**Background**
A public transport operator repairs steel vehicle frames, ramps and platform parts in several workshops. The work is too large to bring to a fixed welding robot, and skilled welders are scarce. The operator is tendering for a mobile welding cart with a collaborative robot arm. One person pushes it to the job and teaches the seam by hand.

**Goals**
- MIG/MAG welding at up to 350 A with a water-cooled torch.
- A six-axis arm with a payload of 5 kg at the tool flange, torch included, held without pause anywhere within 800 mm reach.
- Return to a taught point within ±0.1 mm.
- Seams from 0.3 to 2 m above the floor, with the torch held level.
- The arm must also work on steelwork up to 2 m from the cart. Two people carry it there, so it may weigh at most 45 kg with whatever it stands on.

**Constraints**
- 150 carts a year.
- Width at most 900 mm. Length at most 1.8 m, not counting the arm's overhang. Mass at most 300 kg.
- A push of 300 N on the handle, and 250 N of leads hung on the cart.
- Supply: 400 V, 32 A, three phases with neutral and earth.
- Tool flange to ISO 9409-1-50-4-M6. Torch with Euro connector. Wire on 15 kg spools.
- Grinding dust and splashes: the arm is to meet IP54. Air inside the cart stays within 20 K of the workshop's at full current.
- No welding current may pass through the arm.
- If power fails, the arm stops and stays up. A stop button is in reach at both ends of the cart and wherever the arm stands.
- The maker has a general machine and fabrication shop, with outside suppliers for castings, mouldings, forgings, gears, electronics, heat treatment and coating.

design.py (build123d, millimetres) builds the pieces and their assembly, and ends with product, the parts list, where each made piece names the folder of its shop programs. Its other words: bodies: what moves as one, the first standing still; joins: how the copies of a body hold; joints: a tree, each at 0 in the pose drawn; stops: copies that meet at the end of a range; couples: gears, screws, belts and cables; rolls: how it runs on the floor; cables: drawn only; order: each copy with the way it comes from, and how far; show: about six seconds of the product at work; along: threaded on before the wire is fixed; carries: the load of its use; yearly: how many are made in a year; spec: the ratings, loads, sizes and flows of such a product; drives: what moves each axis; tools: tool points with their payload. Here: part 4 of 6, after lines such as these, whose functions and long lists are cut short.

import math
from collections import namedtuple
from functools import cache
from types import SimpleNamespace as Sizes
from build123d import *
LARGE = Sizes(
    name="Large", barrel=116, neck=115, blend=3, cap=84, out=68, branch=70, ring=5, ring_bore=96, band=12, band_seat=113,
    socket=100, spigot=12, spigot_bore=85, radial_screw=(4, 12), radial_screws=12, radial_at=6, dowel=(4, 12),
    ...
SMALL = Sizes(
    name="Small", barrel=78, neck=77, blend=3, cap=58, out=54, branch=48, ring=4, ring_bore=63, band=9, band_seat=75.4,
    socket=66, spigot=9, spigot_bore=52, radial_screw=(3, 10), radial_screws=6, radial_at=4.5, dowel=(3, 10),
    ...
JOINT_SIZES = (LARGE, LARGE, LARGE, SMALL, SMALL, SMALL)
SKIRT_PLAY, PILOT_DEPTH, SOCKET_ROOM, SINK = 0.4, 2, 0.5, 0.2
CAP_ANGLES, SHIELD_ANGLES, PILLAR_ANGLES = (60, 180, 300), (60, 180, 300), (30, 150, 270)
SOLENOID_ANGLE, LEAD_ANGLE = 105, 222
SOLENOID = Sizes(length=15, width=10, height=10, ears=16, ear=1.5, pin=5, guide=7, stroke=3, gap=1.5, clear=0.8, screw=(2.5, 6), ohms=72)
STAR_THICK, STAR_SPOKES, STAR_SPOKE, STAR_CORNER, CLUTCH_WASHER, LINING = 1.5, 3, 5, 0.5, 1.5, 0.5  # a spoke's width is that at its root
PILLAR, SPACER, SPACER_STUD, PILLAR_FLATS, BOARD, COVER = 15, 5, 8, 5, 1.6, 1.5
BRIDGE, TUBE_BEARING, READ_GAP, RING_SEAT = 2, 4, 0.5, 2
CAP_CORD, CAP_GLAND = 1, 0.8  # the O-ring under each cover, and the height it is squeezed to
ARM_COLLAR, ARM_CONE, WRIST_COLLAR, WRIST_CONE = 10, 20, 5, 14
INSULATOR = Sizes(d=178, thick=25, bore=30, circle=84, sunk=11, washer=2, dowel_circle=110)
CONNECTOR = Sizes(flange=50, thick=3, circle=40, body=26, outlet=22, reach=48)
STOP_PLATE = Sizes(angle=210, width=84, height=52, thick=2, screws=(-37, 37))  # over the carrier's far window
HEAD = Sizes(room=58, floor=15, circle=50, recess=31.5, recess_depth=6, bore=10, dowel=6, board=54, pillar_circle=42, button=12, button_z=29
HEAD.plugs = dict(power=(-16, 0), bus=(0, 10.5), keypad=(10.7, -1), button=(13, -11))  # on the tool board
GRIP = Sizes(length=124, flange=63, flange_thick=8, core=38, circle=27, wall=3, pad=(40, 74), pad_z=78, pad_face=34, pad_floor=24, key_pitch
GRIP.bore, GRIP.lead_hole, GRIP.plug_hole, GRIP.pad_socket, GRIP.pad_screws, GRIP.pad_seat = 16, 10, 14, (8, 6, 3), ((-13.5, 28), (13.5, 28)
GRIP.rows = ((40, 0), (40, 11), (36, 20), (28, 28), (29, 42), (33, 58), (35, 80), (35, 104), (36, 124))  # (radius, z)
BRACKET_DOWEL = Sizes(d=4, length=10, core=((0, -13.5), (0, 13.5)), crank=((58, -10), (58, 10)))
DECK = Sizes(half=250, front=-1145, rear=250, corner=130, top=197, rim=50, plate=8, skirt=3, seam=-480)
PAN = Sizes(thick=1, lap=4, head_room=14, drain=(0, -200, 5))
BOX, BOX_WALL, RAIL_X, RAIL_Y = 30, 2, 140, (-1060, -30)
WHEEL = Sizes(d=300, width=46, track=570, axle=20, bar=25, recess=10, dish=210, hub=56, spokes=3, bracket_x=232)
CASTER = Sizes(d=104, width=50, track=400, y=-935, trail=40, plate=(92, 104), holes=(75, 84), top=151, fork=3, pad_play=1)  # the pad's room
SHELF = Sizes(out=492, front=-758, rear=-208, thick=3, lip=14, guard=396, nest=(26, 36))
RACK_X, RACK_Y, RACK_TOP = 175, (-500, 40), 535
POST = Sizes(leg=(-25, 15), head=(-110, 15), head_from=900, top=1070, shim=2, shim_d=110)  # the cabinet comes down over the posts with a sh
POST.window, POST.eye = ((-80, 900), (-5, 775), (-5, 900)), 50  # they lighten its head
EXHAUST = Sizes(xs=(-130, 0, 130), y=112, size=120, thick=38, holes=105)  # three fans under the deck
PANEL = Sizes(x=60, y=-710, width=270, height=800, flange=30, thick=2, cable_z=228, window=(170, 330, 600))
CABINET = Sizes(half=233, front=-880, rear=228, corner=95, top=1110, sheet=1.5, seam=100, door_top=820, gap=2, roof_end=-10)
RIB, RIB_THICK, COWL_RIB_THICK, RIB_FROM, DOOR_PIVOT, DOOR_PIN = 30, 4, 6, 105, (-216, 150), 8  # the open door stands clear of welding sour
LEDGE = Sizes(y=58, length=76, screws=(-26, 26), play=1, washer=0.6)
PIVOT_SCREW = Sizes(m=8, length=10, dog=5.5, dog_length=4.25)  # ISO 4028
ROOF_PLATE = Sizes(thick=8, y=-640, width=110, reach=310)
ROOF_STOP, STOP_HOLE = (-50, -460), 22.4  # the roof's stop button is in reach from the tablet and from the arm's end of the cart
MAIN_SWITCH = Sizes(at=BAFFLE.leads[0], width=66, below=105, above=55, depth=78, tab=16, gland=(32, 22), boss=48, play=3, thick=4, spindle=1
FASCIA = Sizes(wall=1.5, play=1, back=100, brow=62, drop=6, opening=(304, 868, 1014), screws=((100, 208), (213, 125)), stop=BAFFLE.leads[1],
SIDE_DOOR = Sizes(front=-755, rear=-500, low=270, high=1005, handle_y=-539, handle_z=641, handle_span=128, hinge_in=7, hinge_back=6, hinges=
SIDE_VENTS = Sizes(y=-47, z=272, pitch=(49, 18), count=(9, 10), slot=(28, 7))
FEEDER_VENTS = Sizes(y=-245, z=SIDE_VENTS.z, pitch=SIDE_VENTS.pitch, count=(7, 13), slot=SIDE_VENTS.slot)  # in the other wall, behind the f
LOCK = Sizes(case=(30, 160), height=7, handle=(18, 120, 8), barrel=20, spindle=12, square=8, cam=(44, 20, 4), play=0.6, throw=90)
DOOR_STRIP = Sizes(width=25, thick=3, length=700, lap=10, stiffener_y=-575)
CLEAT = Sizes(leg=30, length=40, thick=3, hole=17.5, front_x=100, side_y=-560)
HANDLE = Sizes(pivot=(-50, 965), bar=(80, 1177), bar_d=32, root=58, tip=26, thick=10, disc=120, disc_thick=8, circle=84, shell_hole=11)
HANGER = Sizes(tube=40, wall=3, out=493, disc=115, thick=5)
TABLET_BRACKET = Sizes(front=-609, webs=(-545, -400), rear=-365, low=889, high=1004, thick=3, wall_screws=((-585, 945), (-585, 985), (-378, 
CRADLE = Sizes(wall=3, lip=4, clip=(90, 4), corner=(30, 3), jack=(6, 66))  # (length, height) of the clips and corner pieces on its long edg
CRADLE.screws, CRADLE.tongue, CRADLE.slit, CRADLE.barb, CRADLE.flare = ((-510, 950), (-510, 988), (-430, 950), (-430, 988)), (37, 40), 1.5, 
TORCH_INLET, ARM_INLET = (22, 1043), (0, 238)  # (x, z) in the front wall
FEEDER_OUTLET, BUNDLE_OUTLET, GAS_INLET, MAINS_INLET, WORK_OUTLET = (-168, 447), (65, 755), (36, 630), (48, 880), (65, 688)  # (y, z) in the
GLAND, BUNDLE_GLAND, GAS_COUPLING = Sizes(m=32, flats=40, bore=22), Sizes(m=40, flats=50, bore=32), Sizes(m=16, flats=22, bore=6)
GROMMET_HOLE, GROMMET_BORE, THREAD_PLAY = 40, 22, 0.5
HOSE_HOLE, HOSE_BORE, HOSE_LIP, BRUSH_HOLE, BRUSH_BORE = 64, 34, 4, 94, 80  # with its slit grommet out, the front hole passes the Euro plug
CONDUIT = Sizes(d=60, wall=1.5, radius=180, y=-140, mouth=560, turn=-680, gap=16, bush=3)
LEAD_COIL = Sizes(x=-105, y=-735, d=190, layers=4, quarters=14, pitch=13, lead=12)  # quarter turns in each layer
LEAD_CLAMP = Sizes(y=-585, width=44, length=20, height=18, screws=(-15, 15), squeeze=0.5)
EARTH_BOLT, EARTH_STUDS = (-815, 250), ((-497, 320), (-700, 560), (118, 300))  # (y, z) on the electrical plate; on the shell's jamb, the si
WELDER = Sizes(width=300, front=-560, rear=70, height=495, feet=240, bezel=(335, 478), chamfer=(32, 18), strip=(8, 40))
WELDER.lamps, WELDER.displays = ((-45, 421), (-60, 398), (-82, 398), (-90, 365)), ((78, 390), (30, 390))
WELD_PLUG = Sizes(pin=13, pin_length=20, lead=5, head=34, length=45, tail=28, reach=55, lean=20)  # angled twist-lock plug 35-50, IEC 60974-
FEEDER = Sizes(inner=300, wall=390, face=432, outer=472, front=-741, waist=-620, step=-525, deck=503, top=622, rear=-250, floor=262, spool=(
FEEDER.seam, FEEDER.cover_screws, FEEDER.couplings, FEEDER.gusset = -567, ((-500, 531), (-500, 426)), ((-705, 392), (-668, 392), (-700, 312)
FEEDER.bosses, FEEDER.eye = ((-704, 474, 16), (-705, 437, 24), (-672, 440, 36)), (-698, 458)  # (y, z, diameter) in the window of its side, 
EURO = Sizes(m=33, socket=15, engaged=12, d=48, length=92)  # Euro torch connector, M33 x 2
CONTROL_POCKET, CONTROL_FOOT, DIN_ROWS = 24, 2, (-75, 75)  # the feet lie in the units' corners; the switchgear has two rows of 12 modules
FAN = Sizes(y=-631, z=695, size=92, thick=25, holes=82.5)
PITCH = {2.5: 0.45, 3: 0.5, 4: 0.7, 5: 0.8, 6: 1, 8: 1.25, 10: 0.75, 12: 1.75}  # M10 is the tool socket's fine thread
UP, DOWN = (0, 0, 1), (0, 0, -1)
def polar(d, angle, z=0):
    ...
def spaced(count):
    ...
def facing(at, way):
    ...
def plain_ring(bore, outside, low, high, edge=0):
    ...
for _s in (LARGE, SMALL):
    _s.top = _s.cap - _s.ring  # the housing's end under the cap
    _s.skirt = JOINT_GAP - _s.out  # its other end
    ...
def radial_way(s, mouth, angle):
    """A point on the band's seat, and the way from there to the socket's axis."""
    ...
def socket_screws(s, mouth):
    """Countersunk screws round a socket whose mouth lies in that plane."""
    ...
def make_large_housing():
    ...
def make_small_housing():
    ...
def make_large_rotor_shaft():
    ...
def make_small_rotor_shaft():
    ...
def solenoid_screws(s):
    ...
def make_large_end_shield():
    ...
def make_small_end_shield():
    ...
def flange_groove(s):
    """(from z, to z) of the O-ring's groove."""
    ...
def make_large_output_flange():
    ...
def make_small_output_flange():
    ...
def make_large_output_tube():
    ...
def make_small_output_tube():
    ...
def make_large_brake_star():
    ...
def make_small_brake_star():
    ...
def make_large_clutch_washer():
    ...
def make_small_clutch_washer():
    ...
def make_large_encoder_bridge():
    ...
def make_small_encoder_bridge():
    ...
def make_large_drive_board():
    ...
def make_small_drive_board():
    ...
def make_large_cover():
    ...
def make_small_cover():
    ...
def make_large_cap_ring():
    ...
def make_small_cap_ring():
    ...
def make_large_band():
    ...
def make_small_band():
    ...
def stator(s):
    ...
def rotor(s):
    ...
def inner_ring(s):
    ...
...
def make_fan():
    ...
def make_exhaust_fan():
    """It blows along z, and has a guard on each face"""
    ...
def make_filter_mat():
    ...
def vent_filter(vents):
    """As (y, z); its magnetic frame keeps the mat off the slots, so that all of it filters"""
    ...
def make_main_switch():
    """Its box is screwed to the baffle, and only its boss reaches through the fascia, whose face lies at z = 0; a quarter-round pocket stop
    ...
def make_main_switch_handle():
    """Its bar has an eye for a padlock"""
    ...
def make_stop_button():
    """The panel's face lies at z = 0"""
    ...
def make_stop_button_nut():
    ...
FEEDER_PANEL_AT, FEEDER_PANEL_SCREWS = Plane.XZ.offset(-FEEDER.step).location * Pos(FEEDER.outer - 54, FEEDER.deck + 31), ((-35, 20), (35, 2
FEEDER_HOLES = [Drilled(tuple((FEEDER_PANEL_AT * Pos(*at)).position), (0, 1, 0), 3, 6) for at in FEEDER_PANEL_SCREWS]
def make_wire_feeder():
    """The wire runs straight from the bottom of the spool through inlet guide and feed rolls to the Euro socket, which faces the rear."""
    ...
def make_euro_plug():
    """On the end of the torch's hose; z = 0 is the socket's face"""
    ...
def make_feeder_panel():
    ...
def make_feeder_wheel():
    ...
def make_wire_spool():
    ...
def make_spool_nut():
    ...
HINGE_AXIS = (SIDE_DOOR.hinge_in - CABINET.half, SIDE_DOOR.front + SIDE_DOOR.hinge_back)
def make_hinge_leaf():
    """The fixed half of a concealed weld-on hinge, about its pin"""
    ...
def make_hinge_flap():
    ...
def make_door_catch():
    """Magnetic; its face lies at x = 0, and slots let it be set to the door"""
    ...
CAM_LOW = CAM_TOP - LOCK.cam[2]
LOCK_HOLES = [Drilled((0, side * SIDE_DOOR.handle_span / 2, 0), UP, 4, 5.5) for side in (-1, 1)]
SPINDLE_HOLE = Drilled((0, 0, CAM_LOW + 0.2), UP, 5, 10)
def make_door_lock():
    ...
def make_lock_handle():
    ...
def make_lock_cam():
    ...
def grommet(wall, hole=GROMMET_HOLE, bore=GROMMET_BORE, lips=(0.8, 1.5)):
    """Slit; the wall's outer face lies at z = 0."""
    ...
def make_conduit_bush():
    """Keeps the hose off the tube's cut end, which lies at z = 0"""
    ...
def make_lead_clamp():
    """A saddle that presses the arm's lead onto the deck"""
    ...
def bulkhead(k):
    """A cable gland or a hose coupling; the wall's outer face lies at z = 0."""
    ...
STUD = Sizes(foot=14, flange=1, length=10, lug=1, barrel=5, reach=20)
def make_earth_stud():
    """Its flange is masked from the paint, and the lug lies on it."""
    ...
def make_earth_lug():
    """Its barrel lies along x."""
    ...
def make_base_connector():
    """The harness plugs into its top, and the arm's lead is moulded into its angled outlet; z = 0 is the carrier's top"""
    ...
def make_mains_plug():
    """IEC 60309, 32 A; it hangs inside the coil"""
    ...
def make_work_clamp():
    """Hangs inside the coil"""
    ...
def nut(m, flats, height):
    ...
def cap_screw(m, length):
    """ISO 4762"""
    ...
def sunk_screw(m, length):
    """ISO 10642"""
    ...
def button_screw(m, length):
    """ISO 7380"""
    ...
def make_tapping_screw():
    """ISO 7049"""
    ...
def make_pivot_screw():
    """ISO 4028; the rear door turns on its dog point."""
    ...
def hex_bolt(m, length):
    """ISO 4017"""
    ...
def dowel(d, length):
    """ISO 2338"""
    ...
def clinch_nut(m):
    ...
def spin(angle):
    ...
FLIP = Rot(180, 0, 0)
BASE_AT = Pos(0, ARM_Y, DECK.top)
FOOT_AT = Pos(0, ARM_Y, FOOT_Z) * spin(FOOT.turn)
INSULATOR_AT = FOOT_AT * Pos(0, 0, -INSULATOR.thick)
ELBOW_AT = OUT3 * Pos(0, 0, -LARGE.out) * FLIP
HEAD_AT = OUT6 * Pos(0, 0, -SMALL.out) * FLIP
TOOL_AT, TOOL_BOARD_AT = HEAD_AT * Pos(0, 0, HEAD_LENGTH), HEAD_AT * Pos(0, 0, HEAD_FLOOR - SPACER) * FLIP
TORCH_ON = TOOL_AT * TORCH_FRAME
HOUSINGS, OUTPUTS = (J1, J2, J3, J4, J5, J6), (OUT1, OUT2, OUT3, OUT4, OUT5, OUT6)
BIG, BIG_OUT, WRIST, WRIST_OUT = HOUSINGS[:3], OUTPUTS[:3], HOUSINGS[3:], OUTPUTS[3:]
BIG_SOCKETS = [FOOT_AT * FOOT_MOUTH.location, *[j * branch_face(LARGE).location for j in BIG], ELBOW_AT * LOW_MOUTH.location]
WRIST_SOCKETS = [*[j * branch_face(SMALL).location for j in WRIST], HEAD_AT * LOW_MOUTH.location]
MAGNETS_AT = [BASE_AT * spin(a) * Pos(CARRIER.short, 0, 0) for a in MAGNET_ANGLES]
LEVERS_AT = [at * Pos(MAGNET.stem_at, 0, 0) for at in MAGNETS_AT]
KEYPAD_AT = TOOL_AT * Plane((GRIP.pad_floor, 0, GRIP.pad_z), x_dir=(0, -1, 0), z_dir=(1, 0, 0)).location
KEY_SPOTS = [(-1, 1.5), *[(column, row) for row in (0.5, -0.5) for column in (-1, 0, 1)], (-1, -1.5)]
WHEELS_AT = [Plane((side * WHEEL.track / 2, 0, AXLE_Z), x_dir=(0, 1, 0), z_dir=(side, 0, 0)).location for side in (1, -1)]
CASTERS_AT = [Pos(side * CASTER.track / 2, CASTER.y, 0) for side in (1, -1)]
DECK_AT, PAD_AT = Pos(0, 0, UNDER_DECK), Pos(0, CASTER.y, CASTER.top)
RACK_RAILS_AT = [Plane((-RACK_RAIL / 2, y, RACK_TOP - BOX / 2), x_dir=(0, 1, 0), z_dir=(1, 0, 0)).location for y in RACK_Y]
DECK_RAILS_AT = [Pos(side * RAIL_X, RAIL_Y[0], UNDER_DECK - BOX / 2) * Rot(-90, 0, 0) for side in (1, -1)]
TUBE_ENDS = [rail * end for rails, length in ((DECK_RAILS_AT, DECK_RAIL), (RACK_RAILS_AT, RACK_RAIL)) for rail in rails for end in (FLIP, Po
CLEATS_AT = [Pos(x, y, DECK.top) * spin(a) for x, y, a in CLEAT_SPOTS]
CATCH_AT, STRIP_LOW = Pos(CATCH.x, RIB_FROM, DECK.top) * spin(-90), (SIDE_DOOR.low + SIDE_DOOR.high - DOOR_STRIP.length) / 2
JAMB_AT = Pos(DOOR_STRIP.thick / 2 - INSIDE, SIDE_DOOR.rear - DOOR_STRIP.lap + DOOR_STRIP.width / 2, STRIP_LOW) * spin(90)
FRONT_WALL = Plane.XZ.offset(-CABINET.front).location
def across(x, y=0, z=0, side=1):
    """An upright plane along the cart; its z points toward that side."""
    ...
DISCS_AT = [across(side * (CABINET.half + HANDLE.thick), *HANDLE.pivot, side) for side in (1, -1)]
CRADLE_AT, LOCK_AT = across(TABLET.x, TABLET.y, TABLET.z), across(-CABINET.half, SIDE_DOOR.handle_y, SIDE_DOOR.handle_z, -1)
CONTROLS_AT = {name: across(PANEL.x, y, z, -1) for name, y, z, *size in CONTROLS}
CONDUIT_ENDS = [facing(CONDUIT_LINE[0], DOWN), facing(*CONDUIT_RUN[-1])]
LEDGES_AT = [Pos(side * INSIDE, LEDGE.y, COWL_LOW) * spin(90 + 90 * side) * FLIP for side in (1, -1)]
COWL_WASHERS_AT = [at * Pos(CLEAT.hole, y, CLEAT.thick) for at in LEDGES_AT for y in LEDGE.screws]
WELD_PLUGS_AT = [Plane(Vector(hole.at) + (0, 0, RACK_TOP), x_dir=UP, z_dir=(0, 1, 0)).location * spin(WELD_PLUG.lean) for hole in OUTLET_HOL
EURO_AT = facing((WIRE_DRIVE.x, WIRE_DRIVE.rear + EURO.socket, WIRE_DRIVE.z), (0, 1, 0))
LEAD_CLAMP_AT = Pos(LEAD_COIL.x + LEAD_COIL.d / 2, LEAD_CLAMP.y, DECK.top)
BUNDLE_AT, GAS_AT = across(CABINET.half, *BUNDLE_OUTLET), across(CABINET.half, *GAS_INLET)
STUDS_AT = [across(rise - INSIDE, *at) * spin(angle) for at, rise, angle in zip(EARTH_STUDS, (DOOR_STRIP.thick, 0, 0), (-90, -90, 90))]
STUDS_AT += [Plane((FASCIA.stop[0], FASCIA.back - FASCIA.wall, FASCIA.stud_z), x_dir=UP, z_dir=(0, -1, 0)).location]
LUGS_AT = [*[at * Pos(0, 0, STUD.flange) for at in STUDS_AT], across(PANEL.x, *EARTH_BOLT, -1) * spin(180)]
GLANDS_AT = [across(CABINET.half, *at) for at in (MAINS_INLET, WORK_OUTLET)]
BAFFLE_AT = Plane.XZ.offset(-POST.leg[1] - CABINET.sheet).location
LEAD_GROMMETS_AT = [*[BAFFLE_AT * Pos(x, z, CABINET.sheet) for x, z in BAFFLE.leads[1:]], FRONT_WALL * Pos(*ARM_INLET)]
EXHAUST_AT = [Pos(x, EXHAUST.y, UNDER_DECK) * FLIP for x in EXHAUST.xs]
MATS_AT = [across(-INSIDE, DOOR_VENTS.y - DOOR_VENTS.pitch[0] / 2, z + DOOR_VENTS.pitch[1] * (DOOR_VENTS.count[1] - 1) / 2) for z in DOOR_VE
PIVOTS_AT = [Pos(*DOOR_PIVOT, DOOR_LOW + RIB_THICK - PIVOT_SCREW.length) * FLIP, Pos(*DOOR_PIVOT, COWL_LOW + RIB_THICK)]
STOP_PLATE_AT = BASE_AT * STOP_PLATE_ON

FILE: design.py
STOPS_AT = [facing((FASCIA.stop[0], FASCIA.back, FASCIA.stop[1]), (0, 1, 0)), Pos(*ROOF_STOP, CABINET.top), STOP_PLATE_AT * Pos(0, 0, STOP_PLATE.thick)]
SWITCH_AT = Plane((MAIN_SWITCH.at[0], FASCIA.back, MAIN_SWITCH.at[1]), x_dir=(-1, 0, 0), z_dir=(0, 1, 0)).location
SPOOL_AT = across(*FEEDER.spool)
PLUG_AT, WORK_CLAMP_AT = Pos(395, -112, 880), Pos(335, -112, 880)


def screwed(frame, holes, sunk=0):
    """Screws that enter these holes at their mouths, or on the floor of a counterbore."""
    return [frame * facing(Vector(h.at) + Vector(h.along) * (h.step[1] if h.step else SINK * bool(h.sink) + sunk), -Vector(h.along)) for h in holes]


def circled(frames, d, angles, z, turn=Location()):
    return [frame * Pos(*polar(d, a, z)) * turn for frame in frames for a in angles]


def raised(frames, *heights):
    return [frame * Pos(0, 0, z) for frame in frames for z in heights]


def radial(sockets, s):
    return [at for mouth in sockets for at in screwed(mouth, socket_screws(s, Plane.XY))]


def dowelled(sockets, s):
    return [mouth * facing(*radial_way(s, Plane.XY, 0)) * Pos(0, 0, SINK) for mouth in sockets]


def sized(of):
    """A list of places for the three large joints and the three small ones."""
    return [at for frame, s in zip(HOUSINGS, JOINT_SIZES) for at in of(frame, s)]


def clutch_springs(frames, s):
    """Rim to rim."""
    return [frame * Pos(0, 0, s.clutch_from) * turn for frame in frames for turn in (Location(), Pos(0, 0, 2 * s.disc_fitted) * FLIP)]


def clutch_washers(s):
    return s.star_from - LINING - CLUTCH_WASHER, s.clip_from - CLUTCH_WASHER


def brake_linings(s):
    return s.star_from - LINING, s.star_from + STAR_THICK


def solenoid_at(frame, s):
    return [frame * spin(SOLENOID_ANGLE) * Pos(s.solenoid, 0, s.shield_top)]


def copies(piece, places):
    return [at * piece for at in places]


if __name__ == "__main__":
    L, S, key = LARGE, SMALL, GRIP.key_pitch
    wide_key, long_lever, large_washer = make_wide_key(), make_magnet_lever(), plain_ring(8.4, 24, 0, INSULATOR.washer)
    clinch_m4 = clinch_nut(4)
    keys_at = KEYPAD_AT * Pos(0, GRIP.keys_at, KEYPAD_THICK)
    assembly = Compound(children=[
        DECK_AT * make_deck_plate(),  # Deck plate-1
        DECK_AT * Pos(0, 0, -PAN.thick) * make_floor_pan(),  # Floor pan-1
        Pos(0, 0, DECK.top - DECK.rim) * make_nose_skirt(),  # Nose skirt-1
        Pos(0, 0, DECK.top - DECK.rim) * make_tail_skirt(),  # Tail skirt-1
        *copies(make_deck_rail(), DECK_RAILS_AT),  # Deck rail
        PAD_AT * make_caster_pad(),  # Caster pad-1
        *copies(make_axle_bracket(), [across(side * WHEEL.bracket_x - DECK.plate / 2, 0, AXLE_Z) for side in (1, -1)]),  # Axle bracket
        across(0, 0, AXLE_Z) * make_axle(),  # Axle-1
        across(DECK.half, 0, DECK.top) * make_feeder_shelf(),  # Feeder shelf-1
        across(SHELF.out - SHELF.thick) * make_shelf_guard(),  # Shelf guard-1
        *copies(make_rack_leg(), [Pos(side * RACK_X, y, DECK.top) for y in RACK_Y for side in (1, -1)]),  # Rack leg
        *copies(make_rack_rail(), RACK_RAILS_AT),  # Rack rail
        *copies(make_rack_stringer(), [Pos(side * WELDER.feet / 2, RACK_Y[0] + BOX / 2, RACK_TOP - BOX / 2) * Rot(-90, 0, 0) for side in (1, -1)]),  # Rack stringer
        *copies(make_base_peg(), [BASE_AT * Pos(*at) for at in PEG_SPOTS] + [Pos(x, y, UNDER_ROOF) for x, y in ROOF_PEGS]),  # Base peg
        *copies(make_tube_cap(), TUBE_ENDS),  # Tube cap
        *copies(make_side_post(), [across(POST_FACE - DECK.plate), across(-POST_FACE)]),  # Side post
        *copies(make_post_shim(), [across(POST_FACE, *HANDLE.pivot), across(-INSIDE, *HANDLE.pivot)]),  # Post shim
        BAFFLE_AT * make_baffle(),  # Baffle-1
        *copies(make_exhaust_fan(), EXHAUST_AT),  # Exhaust fan
        *copies(cap_screw(4, 45), [Pos(x, y, UNDER_DECK - EXHAUST.thick) * FLIP for x, y in EXHAUST_SCREWS]),  # Exhaust screw
        across(-CROSS_TUBE / 2, HANDLE.pivot[0], POST.top - BOX / 2 - 2) * make_cross_tube(),  # Cross tube-1
        Pos(PANEL.x, PANEL.y, DECK.top) * make_electrical_plate(),  # Electrical plate-1
        *copies(make_rear_wheel(), WHEELS_AT),  # Rear wheel
        *copies(large_washer, raised(WHEELS_AT, AXLE_END - WHEEL.track / 2)),  # Wheel washer
        *copies(button_screw(8, 16), raised(WHEELS_AT, AXLE_END - WHEEL.track / 2 + 2)),  # Wheel screw
        *copies(make_caster_plate(), CASTERS_AT),  # Caster plate
        *copies(make_caster_fork(), CASTERS_AT),  # Caster fork
        *copies(make_caster_wheel(), [at * across(0, -CASTER.trail, CASTER.d / 2) for at in CASTERS_AT]),  # Caster wheel
        *copies(hex_bolt(8, 12), [at * Pos(x, y, CASTER.top - 4) * FLIP for at in CASTERS_AT for x, y in CASTER_SPOTS]),  # Caster bolt
        Pos(0, 0, RACK_TOP) * make_welding_source(),  # Welding source-1
        *copies(cap_screw(6, 12), [at for rail in RACK_RAILS_AT for at in screwed(rail, WELDER_BOLTS, BOX - BOX_WALL)]),  # Welder screw
        *copies(make_welding_plug(), WELD_PLUGS_AT),  # Welding plug
        Pos(0, 0, DECK.top) * make_water_cooler(),  # Water cooler-1
        *copies(cap_screw(6, 16), screwed(DECK_AT, COOLER_BOLTS)),  # Cooler screw
        CONTROLS_AT["Arm controller"] * control_box("Arm controller"),  # Arm controller-1
        CONTROLS_AT["Power box"] * control_box("Power box"),  # Power box-1
        CONTROLS_AT["Router"] * control_box("Router"),  # Router-1
        CONTROLS_AT["Switchgear"] * control_box("Switchgear"),  # Switchgear-1
        across(PANEL.x, FAN.y, FAN.z, -1) * make_fan(),  # Fan-1
        *copies(clinch_m4, [across(PANEL.x + PANEL.thick, y, z) for y, z in CONTROL_SPOTS + FAN_SPOTS]),  # Panel nut
        *copies(cap_screw(4, 8), [across(PANEL.x - CONTROL_FOOT, y, z, -1) for y, z in CONTROL_SPOTS]),  # Control screw
        *copies(cap_screw(4, 30), [across(PANEL.x - FAN.thick, y, z, -1) for y, z in FAN_SPOTS]),  # Fan screw
        across(PANEL.x + PANEL.thick, PANEL.y, PANEL.cable_z) * grommet(PANEL.thick),  # Panel grommet-1
        LEAD_CLAMP_AT * make_lead_clamp(),  # Lead clamp-1
        *copies(cap_screw(4, 25), [Pos(x, y, DECK.top + LEAD_CLAMP.height) for x, y in LEAD_CLAMP_SCREWS]),  # Lead clamp screw
        across(PANEL.x + PANEL.thick, *EARTH_BOLT) * hex_bolt(6, 10),  # Earth bolt-1
        *copies(make_earth_stud(), STUDS_AT),  # Earth stud
        *copies(make_earth_lug(), LUGS_AT),  # Earth lug
        *copies(nut(6, 10, 5.2), raised(LUGS_AT, STUD.lug)),  # Earth nut
        Pos(0, 0, 0) * make_cabinet_shell(),  # Cabinet shell-1
        Pos(0, 0, 0) * make_cowl(),  # Cowl-1
        Pos(0, 0, UNDER_ROOF) * make_roof(),  # Roof-1
        Pos(0, 0, UNDER_ROOF - ROOF_PLATE.thick) * make_roof_plate(),  # Roof plate-1
        Pos(0, 0, 0) * make_hose_conduit(),  # Hose conduit-1
        *copies(make_conduit_bush(), CONDUIT_ENDS),  # Conduit bush
        across(-INSIDE) * vent_filter(SIDE_VENTS),  # Side filter-1
        across(CABINET.half) * vent_filter(FEEDER_VENTS),  # Feeder side filter-1
        *copies(make_cowl_ledge(), LEDGES_AT),  # Cowl ledge
        *copies(plain_ring(5.3, 10, 0, LEDGE.washer), COWL_WASHERS_AT),  # Cowl washer
        *copies(cap_screw(5, 10), raised(COWL_WASHERS_AT, LEDGE.washer)),  # Cowl screw
        Pos(0, 0, COWL_LOW) * make_cowl_rib(),  # Cowl rib-1
        *copies(make_cleat(), CLEATS_AT),  # Cleat
        *copies(nut(5, 10, 4), [at * Pos(CLEAT.hole, 0, CLEAT.thick) for at in CLEATS_AT]),  # Weld nut
        *copies(cap_screw(5, 16), screwed(DECK_AT, CLEAT_BOLTS)),  # Cabinet screw
        Pos(0, 0, 0) * make_rear_door(),  # Rear door-1
        *copies(make_door_rib(), [Pos(0, 0, DOOR_LOW), Pos(0, 0, CABINET.door_top - RIB_THICK)]),  # Door rib
        *copies(make_pivot_screw(), PIVOTS_AT),  # Pivot screw
        Pos(*DOOR_STOP, DECK.top - 6) * dowel(DOOR_PIN, 12),  # Door pin-1
        Pos(*DOOR_PIVOT, DECK.top) * plain_ring(8.4, 16, 0, DOOR_LOW - DECK.top),  # Door washer-1
        Plane.XZ.offset(CABINET.sheet - CABINET.rear).location * make_window(),  # Window-1
        across(-CABINET.half) * make_side_door(),  # Side door-1
        *copies(make_filter_mat(), MATS_AT),  # Filter mat
        *copies(make_hinge_leaf(), [Pos(*HINGE_AXIS, z) for z in SIDE_DOOR.hinges]),  # Hinge leaf
        *copies(make_hinge_flap(), [Pos(*HINGE_AXIS, z) for z in SIDE_DOOR.hinges]),  # Hinge flap
        *copies(make_door_strip(), [JAMB_AT, Pos(DOOR_STRIP.width / 2 - INSIDE, DOOR_STRIP.stiffener_y, STRIP_LOW)]),  # Door strip
        LOCK_AT * make_door_lock(),  # Door lock-1
        LOCK_AT * make_lock_handle(),  # Lock handle-1
        LOCK_AT * Pos(0, 0, CAM_LOW) * make_lock_cam(),  # Lock cam-1
        LOCK_AT * Pos(0, 0, CAM_LOW) * FLIP * button_screw(5, 8),  # Cam screw-1
        *copies(button_screw(4, 6), [across(-INSIDE, y, z) for y, z in LOCK_SPOTS]),  # Lock screw
        CATCH_AT * make_door_catch(),  # Door catch-1
        *copies(cap_screw(5, 20), [CATCH_AT * Pos(CATCH.screw_at, y, CATCH.thick) for y in CATCH.screws]),  # Catch screw
        Pos(0, 0, 0) * make_fascia_panel(),  # Fascia panel-1
        Pos(0, 0, 0) * make_fascia_hood(),  # Fascia hood-1
        Pos(0, 0, 0) * make_fascia_lining(),  # Fascia lining-1
        *copies(button_screw(4, 6), [Pos(x, y, FASCIA_FLOOR + FASCIA.wall) for x, y in FASCIA_SPOTS]),  # Fascia screw
        *copies(make_stop_button(), STOPS_AT),  # Stop button
        *copies(make_stop_button_nut(), [at * Pos(0, 0, -wall) for at, wall in zip(STOPS_AT, (FASCIA.wall, CABINET.sheet, STOP_PLATE.thick))]),  # Stop button nut
        SWITCH_AT * make_main_switch(),  # Main switch-1
        SWITCH_AT * make_main_switch_handle(),  # Main switch handle-1
        *copies(clinch_m4, [BAFFLE_AT * Pos(x, z, CABINET.sheet) for x, z in SWITCH_SCREWS]),  # Switch nut
        *copies(button_screw(4, 8), [BAFFLE_AT * Pos(x, z, -MAIN_SWITCH.thick) * FLIP for x, z in SWITCH_SCREWS]),  # Switch screw
        FRONT_WALL * Pos(*TORCH_INLET) * grommet(CABINET.sheet, HOSE_HOLE, HOSE_BORE, (HOSE_LIP, HOSE_LIP)),  # Grommet-1
        across(CABINET.half, *FEEDER_OUTLET) * grommet(CABINET.sheet, BRUSH_HOLE, BRUSH_BORE, (HOSE_LIP, HOSE_LIP)),  # Brush grommet-1
        *copies(grommet(CABINET.sheet), LEAD_GROMMETS_AT),  # Lead grommet
        *copies(bulkhead(GLAND), GLANDS_AT),  # Gland
        *copies(nut(GLAND.m, GLAND.flats, 6), raised(GLANDS_AT, -CABINET.sheet - 6)),  # Gland nut
        BUNDLE_AT * bulkhead(BUNDLE_GLAND),  # Bundle gland-1
        BUNDLE_AT * Pos(0, 0, -CABINET.sheet - 6) * nut(BUNDLE_GLAND.m, BUNDLE_GLAND.flats, 6),  # Bundle gland nut-1
        GAS_AT * bulkhead(GAS_COUPLING),  # Gas coupling-1
        GAS_AT * Pos(0, 0, -CABINET.sheet - 6) * nut(GAS_COUPLING.m, GAS_COUPLING.flats, 6),  # Gas coupling nut-1
        PLUG_AT * make_mains_plug(),  # Mains plug-1
        WORK_CLAMP_AT * make_work_clamp(),  # Work clamp-1
        *copies(make_handle_arm(), [across(CABINET.half, *HANDLE.pivot), across(-CABINET.half - HANDLE.thick, *HANDLE.pivot)]),  # Handle arm
        across(-CABINET.half, *HANDLE.bar) * make_push_bar(),  # Push bar-1
        *copies(make_pivot_disc(), DISCS_AT),  # Pivot disc
        *copies(sunk_screw(8, 30), [at for frame in DISCS_AT for at in screwed(frame, DISC_BOLTS)]),  # Handle screw
        DISCS_AT[1] * Pos(0, 0, HANDLE.disc_thick) * make_pivot_cap(),  # Pivot cap-1
        across(HANGER_FROM, *HANDLE.pivot) * make_hanger_tube(),  # Hanger tube-1
        across(HANGER.out - HANGER.thick, *HANDLE.pivot) * make_hanger_disc(),  # Hanger disc-1
        Pos(0, 0, 0) * make_tablet_bracket(),  # Tablet bracket-1
        *copies(clinch_nut(5), [across(INSIDE, y, z, -1) for y, z in TABLET_BRACKET.wall_screws]),  # Wall nut
        *copies(clinch_m4, [across(BRACKET_BACK, y, z, -1) for y, z in CRADLE.screws]),  # Bracket nut
        *copies(button_screw(5, 10), screwed(Location(), BRACKET_BOLTS)),  # Bracket screw
        CRADLE_AT * make_tablet_cradle(),  # Tablet cradle-1
        *copies(sunk_screw(4, 20), screwed(CRADLE_AT, CRADLE_BOLTS)),  # Cradle screw
        CRADLE_AT * Pos(0, 0, CRADLE_BED) * make_tablet(),  # Tablet-1
        Pos(0, 0, 0) * make_wire_feeder(),  # Wire feeder-1
        EURO_AT * make_euro_plug(),  # Euro plug-1
        FEEDER_PANEL_AT * make_feeder_panel(),  # Feeder panel-1
        *copies(button_screw(3, 6), [FEEDER_PANEL_AT * Pos(x, y, 2) for x, y in FEEDER_PANEL_SCREWS]),  # Feeder screw
        *copies(make_feeder_wheel(), [across(x, y, FEEDER_AXLE) for x, y in FEEDER_WHEELS]),  # Feeder wheel
        SPOOL_AT * make_wire_spool(),  # Wire spool-1
        SPOOL_AT * make_spool_nut(),  # Spool nut-1
        BASE_AT * make_magnet_carrier(),  # Magnet carrier-1
        *copies(make_magnet(), MAGNETS_AT),  # Magnet
        *copies(long_lever, LEVERS_AT[::2]),  # Magnet lever
        LEVERS_AT[1] * make_short_magnet_lever(),  # Short magnet lever-1
        *copies(cap_screw(8, 35), screwed(BASE_AT, MAGNET_BOLTS)),  # Magnet screw
        STOP_PLATE_AT * make_stop_plate(),  # Stop plate-1
        *copies(button_screw(4, 8), [STOP_PLATE_AT * Pos(x, 0, STOP_PLATE.thick) for x in STOP_PLATE.screws]),  # Stop plate screw
        BASE_AT * Pos(0, 0, CARRIER_TOP) * make_base_connector(),  # Base connector-1
        *copies(cap_screw(4, 10), screwed(BASE_AT, CONNECTOR_BOLTS, -CONNECTOR.thick)),  # Connector screw
        INSULATOR_AT * make_insulating_plate(),  # Insulating plate-1
        *copies(large_washer, screwed(INSULATOR_AT, INSULATOR_BOLTS)),  # Insulator washer
        *copies(cap_screw(8, 30), raised(screwed(INSULATOR_AT, INSULATOR_BOLTS), INSULATOR.washer)),  # Insulator screw

        *copies(make_foot_bush(), screwed(INSULATOR_AT, INSULATOR_BUSHES)),  # Foot bush
        *copies(make_foot_dowel(), [FOOT_AT * Pos(*at) for at in FOOT_DOWELS] + screwed(INSULATOR_AT, INSULATOR_KEYS)),  # Foot dowel
        FOOT_AT * make_foot(),  # Foot-1
        *copies(cap_screw(8, 25), screwed(FOOT_AT, FOOT_BOLTS)),  # Foot screw
        *copies(make_large_housing(), BIG),  # Large housing
        *copies(lip_seal(L.journal, L.seal, L.seal_width), raised(BIG, L.seal_from)),  # Large lip seal
        *copies(stator(L), BIG),  # Large stator
        *copies(rotor(L), BIG),  # Large rotor
        *copies(make_large_rotor_shaft(), BIG),  # Large rotor shaft
        *copies(inner_ring(L), raised(BIG, L.front_bearing, L.rear_bearing)),  # Large inner ring
        *copies(outer_ring(L), raised(BIG, L.front_bearing, L.rear_bearing)),  # Large outer ring
        *copies(wave_spring(L), raised(BIG, L.rear_bearing + L.bearing_width)),  # Large wave spring
        *copies(make_large_end_shield(), BIG),  # Large end shield
        *copies(cap_screw(*L.shield_screw), circled(BIG, L.shield_circle, SHIELD_ANGLES, L.shield_top)),  # Large shield screw
        *copies(lead_bush(L), circled(BIG, L.lead_circle, [LEAD_ANGLE], L.shield_top)),  # Large lead bush
        *copies(flexspline(L), BIG),  # Large flexspline
        *copies(circular_spline(L), BIG_OUT),  # Large circular spline
        *copies(wave_generator(L), BIG),  # Large wave generator
        *copies(cap_screw(*L.reducer_screw), circled(BIG, L.reducer_circle, spaced(L.reducer_screws), L.reducer_seat - L.reducer_ring, FLIP)),  # Large reducer screw
        *copies(make_large_output_flange(), BIG_OUT),  # Large output flange
        *copies(make_large_output_tube(), BIG_OUT),  # Large output tube
        *copies(lip_seal(L.nose, L.nose_seal, L.seal_width), circled(BIG_OUT, 0, [0], L.nose_floor + L.seal_width, FLIP)),  # Large nose seal
        *copies(o_ring(L.cord_seat, L.cord), raised(BIG_OUT, sum(flange_groove(L)) / 2)),  # Large O-ring
        *copies(cap_screw(*L.flange_screw), circled(BIG_OUT, L.flange_circle, spaced(L.flange_screws), -L.out, FLIP)),  # Large flange screw
        *copies(make_large_brake_star(), raised(BIG, L.star_from)),  # Large brake star
        *copies(make_large_clutch_washer(), raised(BIG, *clutch_washers(L))),  # Large clutch washer
        *copies(brake_lining(L), raised(BIG, *brake_linings(L))),  # Large brake lining
        *copies(clutch_spring(L), clutch_springs(BIG, L)),  # Large clutch spring
        *copies(circlip(L), raised(BIG, L.clip_from)),  # Large circlip
        *copies(motor_ring(L), BIG),  # Large motor encoder ring
        *copies(output_ring(L), BIG_OUT),  # Large output encoder ring
        *copies(encoder_reader(L), raised(BIG, L.reader)),  # Large encoder reader
        *copies(make_large_encoder_bridge(), raised(BIG, L.bridge)),  # Large encoder bridge
        *copies(tube_inner_ring(L), raised(BIG_OUT, L.bridge)),  # Large tube inner ring
        *copies(tube_outer_ring(L), raised(BIG, L.bridge)),  # Large tube outer ring
        *copies(make_large_drive_board(), circled(BIG, 0, [0], L.board_top, Rot(0, 180, 0))),  # Large drive board
        *copies(o_ring(L.room, CAP_CORD), raised(BIG, L.top + CAP_GLAND / 2)),  # Large cover seal
        *copies(make_large_cover(), raised(BIG, L.top)),  # Large cover
        *copies(make_large_cap_ring(), raised(BIG, L.top)),  # Large cap ring
        *copies(sunk_screw(*L.cap_screw), circled(BIG, L.cap_circle, CAP_ANGLES, L.cap - SINK)),  # Large cap screw
        *copies(sunk_screw(*L.radial_screw), radial(BIG_SOCKETS, L)),  # Large socket screw
        *copies(dowel(*L.dowel), dowelled(BIG_SOCKETS, L)),  # Large socket dowel
        *copies(make_large_band(), BIG_SOCKETS),  # Large band
        *copies(make_small_housing(), WRIST),  # Small housing
        *copies(lip_seal(S.journal, S.seal, S.seal_width), raised(WRIST, S.seal_from)),  # Small lip seal
        *copies(stator(S), WRIST),  # Small stator
        *copies(rotor(S), WRIST),  # Small rotor
        *copies(make_small_rotor_shaft(), WRIST),  # Small rotor shaft
        *copies(inner_ring(S), raised(WRIST, S.front_bearing, S.rear_bearing)),  # Small inner ring
        *copies(outer_ring(S), raised(WRIST, S.front_bearing, S.rear_bearing)),  # Small outer ring
        *copies(wave_spring(S), raised(WRIST, S.rear_bearing + S.bearing_width)),  # Small wave spring
        *copies(make_small_end_shield(), WRIST),  # Small end shield
        *copies(cap_screw(*S.shield_screw), circled(WRIST, S.shield_circle, SHIELD_ANGLES, S.shield_top)),  # Small shield screw
        *copies(lead_bush(S), circled(WRIST, S.lead_circle, [LEAD_ANGLE], S.shield_top)),  # Small lead bush
        *copies(flexspline(S), WRIST),  # Small flexspline
        *copies(circular_spline(S), WRIST_OUT),  # Small circular spline
        *copies(wave_generator(S), WRIST),  # Small wave generator
        *copies(cap_screw(*S.reducer_screw), circled(WRIST, S.reducer_circle, spaced(S.reducer_screws), S.reducer_seat - S.reducer_ring, FLIP)),  # Small reducer screw
        *copies(make_small_output_flange(), WRIST_OUT),  # Small output flange
        *copies(make_small_output_tube(), WRIST_OUT),  # Small output tube
        *copies(lip_seal(S.nose, S.nose_seal, S.seal_width), circled(WRIST_OUT, 0, [0], S.nose_floor + S.seal_width, FLIP)),  # Small nose seal
        *copies(o_ring(S.cord_seat, S.cord), raised(WRIST_OUT, sum(flange_groove(S)) / 2)),  # Small O-ring
        *copies(cap_screw(*S.flange_screw), circled(WRIST_OUT, S.flange_circle, spaced(S.flange_screws), -S.out, FLIP)),  # Small flange screw
        *copies(make_small_brake_star(), raised(WRIST, S.star_from)),  # Small brake star
        *copies(make_small_clutch_washer(), raised(WRIST, *clutch_washers(S))),  # Small clutch washer
        *copies(brake_lining(S), raised(WRIST, *brake_linings(S))),  # Small brake lining
        *copies(clutch_spring(S), clutch_springs(WRIST, S)),  # Small clutch spring
        *copies(circlip(S), raised(WRIST, S.clip_from)),  # Small circlip
        *copies(motor_ring(S), WRIST),  # Small motor encoder ring
        *copies(output_ring(S), WRIST_OUT),  # Small output encoder ring
        *copies(encoder_reader(S), raised(WRIST, S.reader)),  # Small encoder reader
        *copies(make_small_encoder_bridge(), raised(WRIST, S.bridge)),  # Small encoder bridge
        *copies(tube_inner_ring(S), raised(WRIST_OUT, S.bridge)),  # Small tube inner ring
        *copies(tube_outer_ring(S), raised(WRIST, S.bridge)),  # Small tube outer ring
        *copies(make_small_drive_board(), circled(WRIST, 0, [0], S.board_top, Rot(0, 180, 0))),  # Small drive board
        *copies(o_ring(S.room, CAP_CORD), raised(WRIST, S.top + CAP_GLAND / 2)),  # Small cover seal
        *copies(make_small_cover(), raised(WRIST, S.top)),  # Small cover
        *copies(make_small_cap_ring(), raised(WRIST, S.top)),  # Small cap ring
        *copies(sunk_screw(*S.cap_screw), circled(WRIST, S.cap_circle, CAP_ANGLES, S.cap - SINK)),  # Small cap screw
        *copies(sunk_screw(*S.radial_screw), radial(WRIST_SOCKETS, S)),  # Small socket screw
        *copies(dowel(*S.dowel), dowelled(WRIST_SOCKETS, S)),  # Small socket dowel
        *copies(make_small_band(), WRIST_SOCKETS),  # Small band
        *copies(make_brake_solenoid(), sized(solenoid_at)),  # Brake solenoid
        *copies(make_brake_pin(), sized(solenoid_at)),  # Brake pin
        *copies(cap_screw(*SOLENOID.screw), sized(lambda j, s: [j * Pos(x, y, z + SOLENOID.ear) for x, y, z in solenoid_screws(s)])),  # Solenoid screw
        *copies(make_pillar(), sized(lambda j, s: circled([j], s.pillar_circle, PILLAR_ANGLES, s.shield_top))),  # Pillar
        *copies(make_spacer(), sized(lambda j, s: circled([j], s.pillar_circle, PILLAR_ANGLES, s.bridge + BRIDGE)) + screwed(HEAD_AT, HEAD_PILLARS)),  # Spacer
        *copies(button_screw(3, 5), sized(lambda j, s: circled([j], s.pillar_circle, PILLAR_ANGLES, s.board_top)) + screwed(HEAD_AT, HEAD_PILLARS, -SPACER - BOARD)),  # Board screw
        *copies(make_arm_fitting(), BIG_SOCKETS[2:4]),  # Arm fitting
        BIG_SOCKETS[2] * Pos(0, 0, ARM_CONE) * make_upper_arm_tube(),  # Upper arm tube-1
        ELBOW_AT * make_elbow(),  # Elbow-1
        WRIST_SOCKETS[0] * Pos(0, 0, WRIST_CONE) * make_forearm_tube(),  # Forearm tube-1
        WRIST_SOCKETS[0] * make_wrist_fitting(),  # Wrist fitting-1
        HEAD_AT * make_tool_head(),  # Tool head-1
        TOOL_BOARD_AT * make_tool_board(),  # Tool board-1
        screwed(HEAD_AT, [HEAD_BUTTON])[0] * make_drag_button(),  # Drag button-1
        TOOL_AT * Pos(*polar(HEAD.circle, 180, -6)) * dowel(HEAD.dowel, 12),  # Tool dowel-1
        TOOL_AT * Pos(0, 0, -HEAD.recess_depth) * make_tool_socket(),  # Tool socket-1
        TOOL_AT * make_tool_plug(),  # Tool plug-1
        TOOL_AT * make_grip_core(),  # Grip core-1
        *copies(cap_screw(6, 16), circled([TOOL_AT], HEAD.circle, spaced(4), GRIP.flange_thick)),  # Tool screw
        TOOL_AT * make_grip_shell(),  # Grip shell-1
        KEYPAD_AT * make_keypad(),  # Keypad-1
        *copies(make_tapping_screw(), screwed(KEYPAD_AT, KEYPAD_HOLES)),  # Keypad screw
        *copies(make_key(), [keys_at * Pos(x * key[0], y * key[1]) for x, y in KEY_SPOTS]),  # Key
        keys_at * Pos(key[0] / 2, 1.5 * key[1]) * wide_key,  # Start key-1
        keys_at * Pos(key[0] / 2, -1.5 * key[1]) * wide_key,  # Stop key-1
        keys_at * Pos(0, GRIP.light_at - GRIP.keys_at) * make_status_light(),  # Status light-1
        *copies(dowel(BRACKET_DOWEL.d, BRACKET_DOWEL.length), [TOOL_AT * Pos(x, y, z - BRACKET_DOWEL.length / 2) for spots, z in ((BRACKET_DOWEL.core, GRIP.length), (BRACKET_DOWEL.crank, CRANK_TOP)) for x, y in spots]),  # Bracket dowel
        TOOL_AT * Pos(0, 0, GRIP.length) * make_torch_plate(),  # Torch plate-1
        *copies(sunk_screw(5, 20), screwed(TOOL_AT * Pos(0, 0, GRIP.length), PLATE_BOLTS)),  # Plate screw
        TOOL_AT * make_torch_crank(),  # Torch crank-1
        *copies(sunk_screw(6, 16), screwed(TOOL_AT, CRANK_BOLTS)),  # Crank screw
        TORCH_ON * make_torch_clamp(),  # Torch clamp-1
        *copies(sunk_screw(5, 30), screwed(TOOL_AT, CLAMP_BOLTS)),  # Clamp screw
        *copies(cap_screw(4, 20), screwed(TORCH_ON, PINCH_SCREWS)),  # Pinch screw
        TORCH_ON * make_torch_sleeve(),  # Torch sleeve-1
        TORCH_ON * make_torch_body(),  # Torch body-1
        TORCH_ON * make_torch_neck(),  # Torch neck-1
        TORCH_ON * NOZZLE_FRAME * make_nozzle(),  # Nozzle-1
    ])


# ================================================================ the product
LINKS = ("base", "shoulder", "upper arm", "forearm", "wrist 1", "wrist 2", "tool")
HOUSING_ON, OUTPUT_ON = [LINKS[k] for k in (1, 2, 2, 3, 4, 5)], [LINKS[k] for k in (0, 1, 3, 4, 5, 6)]
SOCKET_ON = [LINKS[k] for k in (0, 1, 2, 2, 3, 3, 4, 5, 6)]
AXES = ("J1 base", "J2 shoulder", "J3 elbow", "J4 wrist pitch", "J5 wrist yaw", "J6 tool roll")
WHITE, CABINET_WHITE, DARK, GREY, BLACK = "#f1efeb paint", "#e4e4e4 paint", "#5c5c5e paint", "#a9aaac paint", "#2b2b2d paint"
X, Y, NEG_X, NEG_Y = (1, 0, 0), (0, 1, 0), (-1, 0, 0), (0, -1, 0)


def spot(frame, point=(0, 0, 0)):
    return [round(v, 3) for v in (frame * Pos(*point)).position]


def way(frame, toward=UP):
    return [round(v, 6) for v in ((frame * Pos(*toward)).position - frame.position).normalized()]


def named(piece, count=1, after=0):
    return [f"{piece}-{after + k + 1}" for k in range(count)]


def part_of(k, role, count=1):
    """The copies in joint k of a piece that comes in two sizes."""
    return named(f"{JOINT_SIZES[k].name} {role}", count, k % 3 * count)


def shared(k, piece, count=1):
    return named(piece, count, k * count)


def socket_parts(n):
    s, k = (LARGE, n) if n < 5 else (SMALL, n - 5)
    return shared(k, f"{s.name} socket screw", s.radial_screws), f"{s.name} socket dowel-{k + 1}", f"{s.name} band-{k + 1}"


def made(names, material, finish, **words):
    return {name: {"folder": name.lower().replace(" ", "_"), "material": material, "finish": finish, **words} for name in names}


def bought(name, finish, material, grams, **words):
    return {"bought": name, "finish": finish, "material": material, "grams": grams, **words}


def standard(kind, m, length, **words):
    return {"bought": f"{kind} M{m}x{length}", **words}


def thread(d, pitch, start, end, male=False):
    return {"male": male, "d": d, "pitch": pitch, "from": list(start), "to": list(end)}


def threads(holes):
    return [thread(h.d, PITCH[h.d], h.at, Vector(h.at) + Vector(h.along) * h.depth) for h in holes]


def joint_pieces(s):
    size, g = lambda *roles: [f"{s.name} {role}" for role in roles], s.grams
    motor, reducer = f"frameless motor {s.stator} mm 48 V {s.watts} W", f"strain wave reducer size {s.size}, 100:1, hollow hat type with crossed roller bearing"
    bearing = f"thin-section ball bearing {s.tube_bearing}, {s.tube_end} x {s.tube_seat} x {TUBE_BEARING}"
    return {
        **made(size("clutch washer"), "stainless steel 304", "stainless steel"), **made(size("encoder bridge"), "aluminium 6061-T6", "aluminium"),
        **made(size("housing"), "aluminium A356", WHITE), **made(size("cover"), "aluminium 6061-T6", WHITE), **made(size("cap ring"), "aluminium 6061-T6", "#e0731d paint"),
        **made(size("rotor shaft"), "alloy steel 42CrMo4", "blackened steel"), **made(size("end shield"), "aluminium 6061-T6", "aluminium"),
        **made(size("output flange"), "aluminium 7075-T6", "aluminium"), **made(size("output tube"), "stainless steel 304", "stainless steel"),
        **made(size("brake star"), "steel C45", "blackened steel"), **made(size("drive board"), "FR4", "green plastic"), **made(size("band"), "silicone", "#e9e7e3 rubber"),
        **{f"{s.name} {role}": piece for role, piece in {
            "stator": bought(motor, "copper", "steel", g["stator"]), "rotor": bought(motor, "nickel", "steel", g["rotor"]),
            "flexspline": bought(reducer, "steel", "steel", g["flexspline"]), "wave generator": bought(reducer, "steel", "steel", g["cam"]),
            "circular spline": bought(reducer, "steel", "steel", g["spline"], threads=threads(spline_holes(s))),
            "inner ring": {"bought": f"BEARING {s.bearing}"}, "outer ring": {"bought": f"BEARING {s.bearing}"},
            "wave spring": bought(f"wave spring washer for bearing {s.bearing}, {2 * s.spring} mm free", "steel", "spring steel", 1),
            "lip seal": bought(f"radial shaft seal {s.journal} x {s.seal} x {s.seal_width}", "black rubber", "rubber NBR", s.seal // 10),
            "nose seal": bought(f"radial shaft seal {s.nose} x {s.nose_seal} x {s.seal_width}", "black rubber", "rubber NBR", s.nose_seal // 10),
            "tube inner ring": bought(bearing, "steel", "bearing steel 100Cr6", s.tube_end / 10), "tube outer ring": bought(bearing, "steel", "bearing steel 100Cr6", s.tube_end / 10),
            "clutch spring": bought(f"disc spring {s.star_root} x {s.disc_bore} x {s.disc_thick}, {s.disc_free} mm free, {s.clutch} N at {s.disc_fitted} mm", "steel", "spring steel", s.clutch / 100),
            "brake lining": bought(f"dry friction lining {s.lining_bore} x {s.star_root} x {LINING}, friction 0.3 on steel", "#4a4038 plastic", "phenolic laminate", s.lining_bore / 100),
            "circlip": bought(f"circlip DIN 471 {s.shaft_end} x {s.clip}", "blackened steel", "spring steel", s.shaft_end / 15), "socket dowel": {"bought": "ISO2338 {}x{}".format(*s.dowel)},
            "lead bush": bought(f"slit cable bush {s.motor_lead + 1} in {s.lead_hole}", "black rubber", "rubber NBR", 0.4),
            "O-ring": {"bought": f"ORING {s.cord_seat}x{s.cord}", "material": "rubber NBR"}, "cover seal": {"bought": f"ORING {s.room}x{CAP_CORD}", "material": "rubber NBR"},
            "motor encoder ring": bought(f"incremental magnetic encoder ring {s.motor_ring} mm", "black plastic", "aluminium", s.motor_ring // 3),
            "output encoder ring": bought(f"absolute magnetic encoder ring {s.output_ring} mm", "blackened steel", "steel", s.output_ring // 4),
            "encoder reader": bought(f"two-track encoder reader {s.motor_ring} mm, 3.3 V", "green plastic", "FR4", s.motor_ring // 5),
            "shield screw": standard("ISO4762", *s.shield_screw), "reducer screw": standard("ISO4762", *s.reducer_screw), "flange screw": standard("ISO4762", *s.flange_screw),
            "cap screw": standard("ISO10642", *s.cap_screw), "socket screw": standard("ISO10642", *s.radial_screw),
        }.items()},
    }


def bulkhead_pieces(name, k, what, finish, material, grams):
    return {
        name: bought(f"{what} M{k.m} x 1.5", finish, material, grams, threads=[thread(k.m, 1.5, (0, 0, 0), (0, 0, -10), True)]),
        f"{name} nut": bought(f"lock nut M{k.m} x 1.5", finish, material, grams / 6, threads=[thread(k.m, 1.5, (0, 0, 0), (0, 0, 6))]),
    }


CASTER_UNIT, MAGNET_UNIT, FEEDER_UNIT = "swivel caster 104 x 50 with brake, 150 kg", "switchable magnet 270 kgf with lever and ON contact 24 V", "wire feeder 24 V 80 W, four rolls, with gas valve and Euro connector"
KEYPAD_UNIT, SOLENOID_UNIT, HINGE_UNIT, NECK_UNIT = "ten-key RS485 keypad 24 V with status light", "pull solenoid 12 V 2 W, 48 V for 0.1 s, with a return spring of 0.5 to 0.8 N", "concealed weld-on hinge 40", "water-cooled torch neck 350 A with tip, diffuser and nozzle"
LOCK_UNIT, SWITCH_UNIT = "keyed quarter-turn cabinet lock with bar handle and detents", "lockable four-pole main switch 400 V 32 A with detents, in an insulating IP54 box with glands"
CONTROL_UNITS = {
    "Arm controller": ("six-axis cobot controller 48 V with current limit, brake chopper, 24 V logic supply, CAN and welder fieldbus", 2100), "Power box": ("power supply 230 V to 48 V 1000 W", 1900),
    "Router": ("wireless router 24 V 5 W", 200),
    "Switchgear": ("IP54 switch box 400 V 32 A with two DIN rails of 216 mm: three breakers, neutral and earth terminals, safety relay, welder contactor, 48 V contactor and 15 A DC breaker", 4500),
}
PIECES = {
    **joint_pieces(LARGE), **joint_pieces(SMALL),
    **made(("Deck plate", "Nose skirt", "Tail skirt", "Deck rail", "Caster pad", "Axle bracket", "Axle", "Feeder shelf", "Shelf guard"), "mild steel S235", DARK),
    **made(("Rack leg", "Rack rail", "Rack stringer", "Side post", "Cross tube", "Electrical plate"), "mild steel S235", DARK), **made(("Baffle", "Floor pan"), "steel DC01", DARK),
    **made(("Base peg",), "stainless steel 303", "stainless steel"), **made(("Post shim",), "galvanised steel DX51D", "zinc steel"), **made(("Stop plate",), "steel DC01", "#e8c21a paint"),
    **made(("Cabinet shell", "Cowl", "Roof", "Rear door", "Side door"), "steel DC01", CABINET_WHITE), **made(("Fascia panel", "Fascia hood", "Fascia lining"), "steel DC01", BLACK),
    **made(("Cowl rib", "Cowl ledge", "Door rib", "Door strip", "Roof plate", "Hose conduit", "Cleat", "Tablet bracket"), "mild steel S235", CABINET_WHITE), **made(("Pivot cap",), "steel DC01", "#c9cacb paint"),
    **made(("Pivot disc", "Hanger tube", "Hanger disc"), "mild steel S235", "#c9cacb paint"), **made(("Handle arm", "Push bar"), "aluminium 6061-T6", GREY),
    **made(("Window",), "acrylic", "clear"), **made(("Grip shell",), "PA12", "#1e1e20 plastic"), **made(("Tablet cradle",), "PA12", "white plastic"),
    **made(("Magnet carrier",), "aluminium 6061-T6", "#333335 paint"), **made(("Insulating plate",), "phenolic laminate", WHITE), **made(("Torch sleeve",), "acetal (POM)", "black plastic"),
    **made(("Foot", "Arm fitting", "Upper arm tube", "Forearm tube", "Wrist fitting", "Tool head"), "aluminium 6061-T6", WHITE), **made(("Elbow",), "aluminium A356", WHITE),
    **made(("Grip core", "Torch plate", "Torch crank", "Torch clamp"), "aluminium 6061-T6", "aluminium"), **made(("Tool board",), "FR4", "green plastic"),
    "Rear wheel": bought("wheel 300 x 46 with two ball bearings, bore 20, 200 kg", "#232325 rubber", "PA6", 2400),
    **{name: bought("large washer DIN 9021 M8", "blackened steel", "steel", 6) for name in ("Wheel washer", "Insulator washer")},
    "Tube cap": bought("ribbed plug for 30 x 30 tube", "black rubber", "rubber EPDM", 6), "Wheel screw": standard("ISO7380", 8, 16, finish="blackened steel"),
    "Caster plate": bought(CASTER_UNIT, "zinc steel", "steel", 400), "Caster fork": bought(CASTER_UNIT, "zinc steel", "steel", 550), "Caster wheel": bought(CASTER_UNIT, "black plastic", "PA6", 430),
    "Welding source": bought("MIG/MAG inverter welding source 400 V 350 A with fan and thermal cut-out", "#38393b paint", "steel", 40000,
                             threads=[*threads(WELDER_HOLES), *[thread(h.d, WELD_PLUG.lead, h.at, Vector(h.at) + Vector(h.along) * h.depth) for h in OUTLET_HOLES]]),
    "Welding plug": bought("angled twist-lock welding plug 35-50, 400 A", "black plastic", "brass", 170, threads=[thread(WELD_PLUG.pin, WELD_PLUG.lead, (0, 0, 0), (0, 0, -WELD_PLUG.pin_length), True)]),
    "Water cooler": bought("torch water cooler 400 V 300 W", "#4c4d4f paint", "steel", 15000, threads=threads(COOLER_HOLES)),
    **{name: bought(CONTROL_UNITS[name][0], "#3c3d40 paint", "aluminium", CONTROL_UNITS[name][1]) for name in CONTROL_UNITS},
    "Fan": bought("fan 92 x 25, 24 V 3 W, with guard", "black plastic", "PBT-GF30", 100),
    "Exhaust fan": bought("fan 120 x 38, 24 V 12 W, 250 m3/h, with two guards", "black plastic", "PBT-GF30", 330), "Filter mat": bought("self-adhesive filter mat G3, 76 x 176 x 8", "grey plastic", "foam", 5),
    "Main switch": bought(SWITCH_UNIT, "#2b2b2d plastic", "PA6", 450), "Main switch handle": bought(SWITCH_UNIT, "black plastic", "PA6", 25),
    "Pivot screw": bought(f"dog point set screw ISO 4028 M{PIVOT_SCREW.m} x {PIVOT_SCREW.length}", "blackened steel", "steel", 2, threads=[thread(8, 1.25, (0, 0, 0), (0, 0, PIVOT_SCREW.dog_length - PIVOT_SCREW.length), True)]),
    "Hinge leaf": bought(HINGE_UNIT, CABINET_WHITE, "mild steel S235", 75), "Hinge flap": bought(HINGE_UNIT, CABINET_WHITE, "mild steel S235", 15),
    "Door lock": bought(LOCK_UNIT, "#b8b9ba paint", "zinc", 140, threads=threads(LOCK_HOLES)), "Lock handle": bought(LOCK_UNIT, "chrome", "zinc", 110, threads=threads([SPINDLE_HOLE])),
    "Lock cam": bought(f"lock cam {LOCK.cam[0]} on square {LOCK.square}", "zinc steel", "steel", 30), "Door catch": bought("magnetic door catch 40 N", "zinc steel", "steel", 55),
    "Stop button": bought("emergency stop button 22 mm, two NC contacts 24 V", "#c0281e plastic", "PA6", 60, threads=[thread(22, 1, (0, 0, 0), (0, 0, -14), True)]),
    "Stop button nut": bought("ring nut M22 x 1", "black plastic", "PA6", 3, threads=[thread(22, 1, (0, 0, 0), (0, 0, -6))]),
    **{name: bought(f"slit grommet {GROMMET_BORE} in {GROMMET_HOLE} for {wall} mm sheet", "black rubber", "rubber EPDM", 7) for name, wall in (("Lead grommet", CABINET.sheet), ("Panel grommet", PANEL.thick))},
    "Grommet": bought(f"slit grommet {HOSE_BORE} in {HOSE_HOLE} for {CABINET.sheet} mm sheet", "#e4e4e4 rubber", "rubber EPDM", 22),
    "Brush grommet": bought(f"slit brush grommet {BRUSH_BORE} in {BRUSH_HOLE} for {CABINET.sheet} mm sheet", "black rubber", "rubber EPDM", 30),  # its bristles close round the hose
    "Conduit bush": bought(f"end bush for tube {CONDUIT.d} x {CONDUIT.wall}", "black rubber", "rubber EPDM", 5), "Lead clamp": bought(f"strain relief cable clamp for {LEAD_COIL.lead} mm", "black plastic", "PA6", 14),
    **{name: bought("washable filter mat G3 in a frame of magnet strip, cut to size", "grey plastic", "foam", 120) for name in ("Side filter", "Feeder side filter")},
    "Cowl washer": bought("serrated washer DIN 6798 M5", "zinc steel", "spring steel", 0.3),  # it bites through the paint and earths the cowl
    **bulkhead_pieces("Gland", GLAND, "cable gland with strain relief", "black plastic", "PA6", 30), **bulkhead_pieces("Bundle gland", BUNDLE_GLAND, "cable gland with strain relief", "black plastic", "PA6", 48),
    **bulkhead_pieces("Gas coupling", GAS_COUPLING, "self-closing bulkhead quick coupling for shielding gas", "brass", "brass", 66),
    "Earth stud": bought(f"large-flange weld stud M6 x {STUD.length}", "copper", "mild steel S235", 2.5, threads=[thread(6, 1, (0, 0, STUD.flange), (0, 0, STUD.length), True)]),
    "Earth lug": bought("toothed ring terminal M6", "nickel", "brass", 3), "Weld nut": bought("weld nut DIN 929 M5", CABINET_WHITE, "mild steel S235", 2, threads=[thread(5, 0.8, (0, 0, 0), (0, 0, 4))]),
    "Mains plug": bought("IEC 60309 five-pole plug 400 V 32 A with neutral and earth", "#3a3a3c plastic", "PA6", 250), "Work clamp": bought("work clamp 400 A", "blackened steel", "steel", 400),
    "Tablet": bought("10 inch wireless tablet with battery", "#3f3d3e plastic", "glass", 550),
    "Wire feeder": bought(FEEDER_UNIT, "#b4b5b6 paint", "steel", 11400, threads=[thread(40, 3, FEEDER.spool, Vector(FEEDER.spool) - (14, 0, 0), True), thread(EURO.m, 2, spot(EURO_AT, (0, 0, -EURO.socket)), spot(EURO_AT), True), *threads(FEEDER_HOLES)]),
    "Euro plug": bought("Euro plug with union nut, on the torch's hose", "black plastic", "brass", 180, threads=[thread(EURO.m, 2, (0, 0, -EURO.engaged), (0, 0, 0))]),
    "Feeder panel": bought(FEEDER_UNIT, "#414244 plastic", "ABS", 80), "Feeder wheel": bought(FEEDER_UNIT, "black plastic", "PA6", 90),
    "Wire spool": bought("spool of 1.2 mm welding wire, 270 x 100, 15 kg", "#b0b1b2 plastic", "steel", 15500),
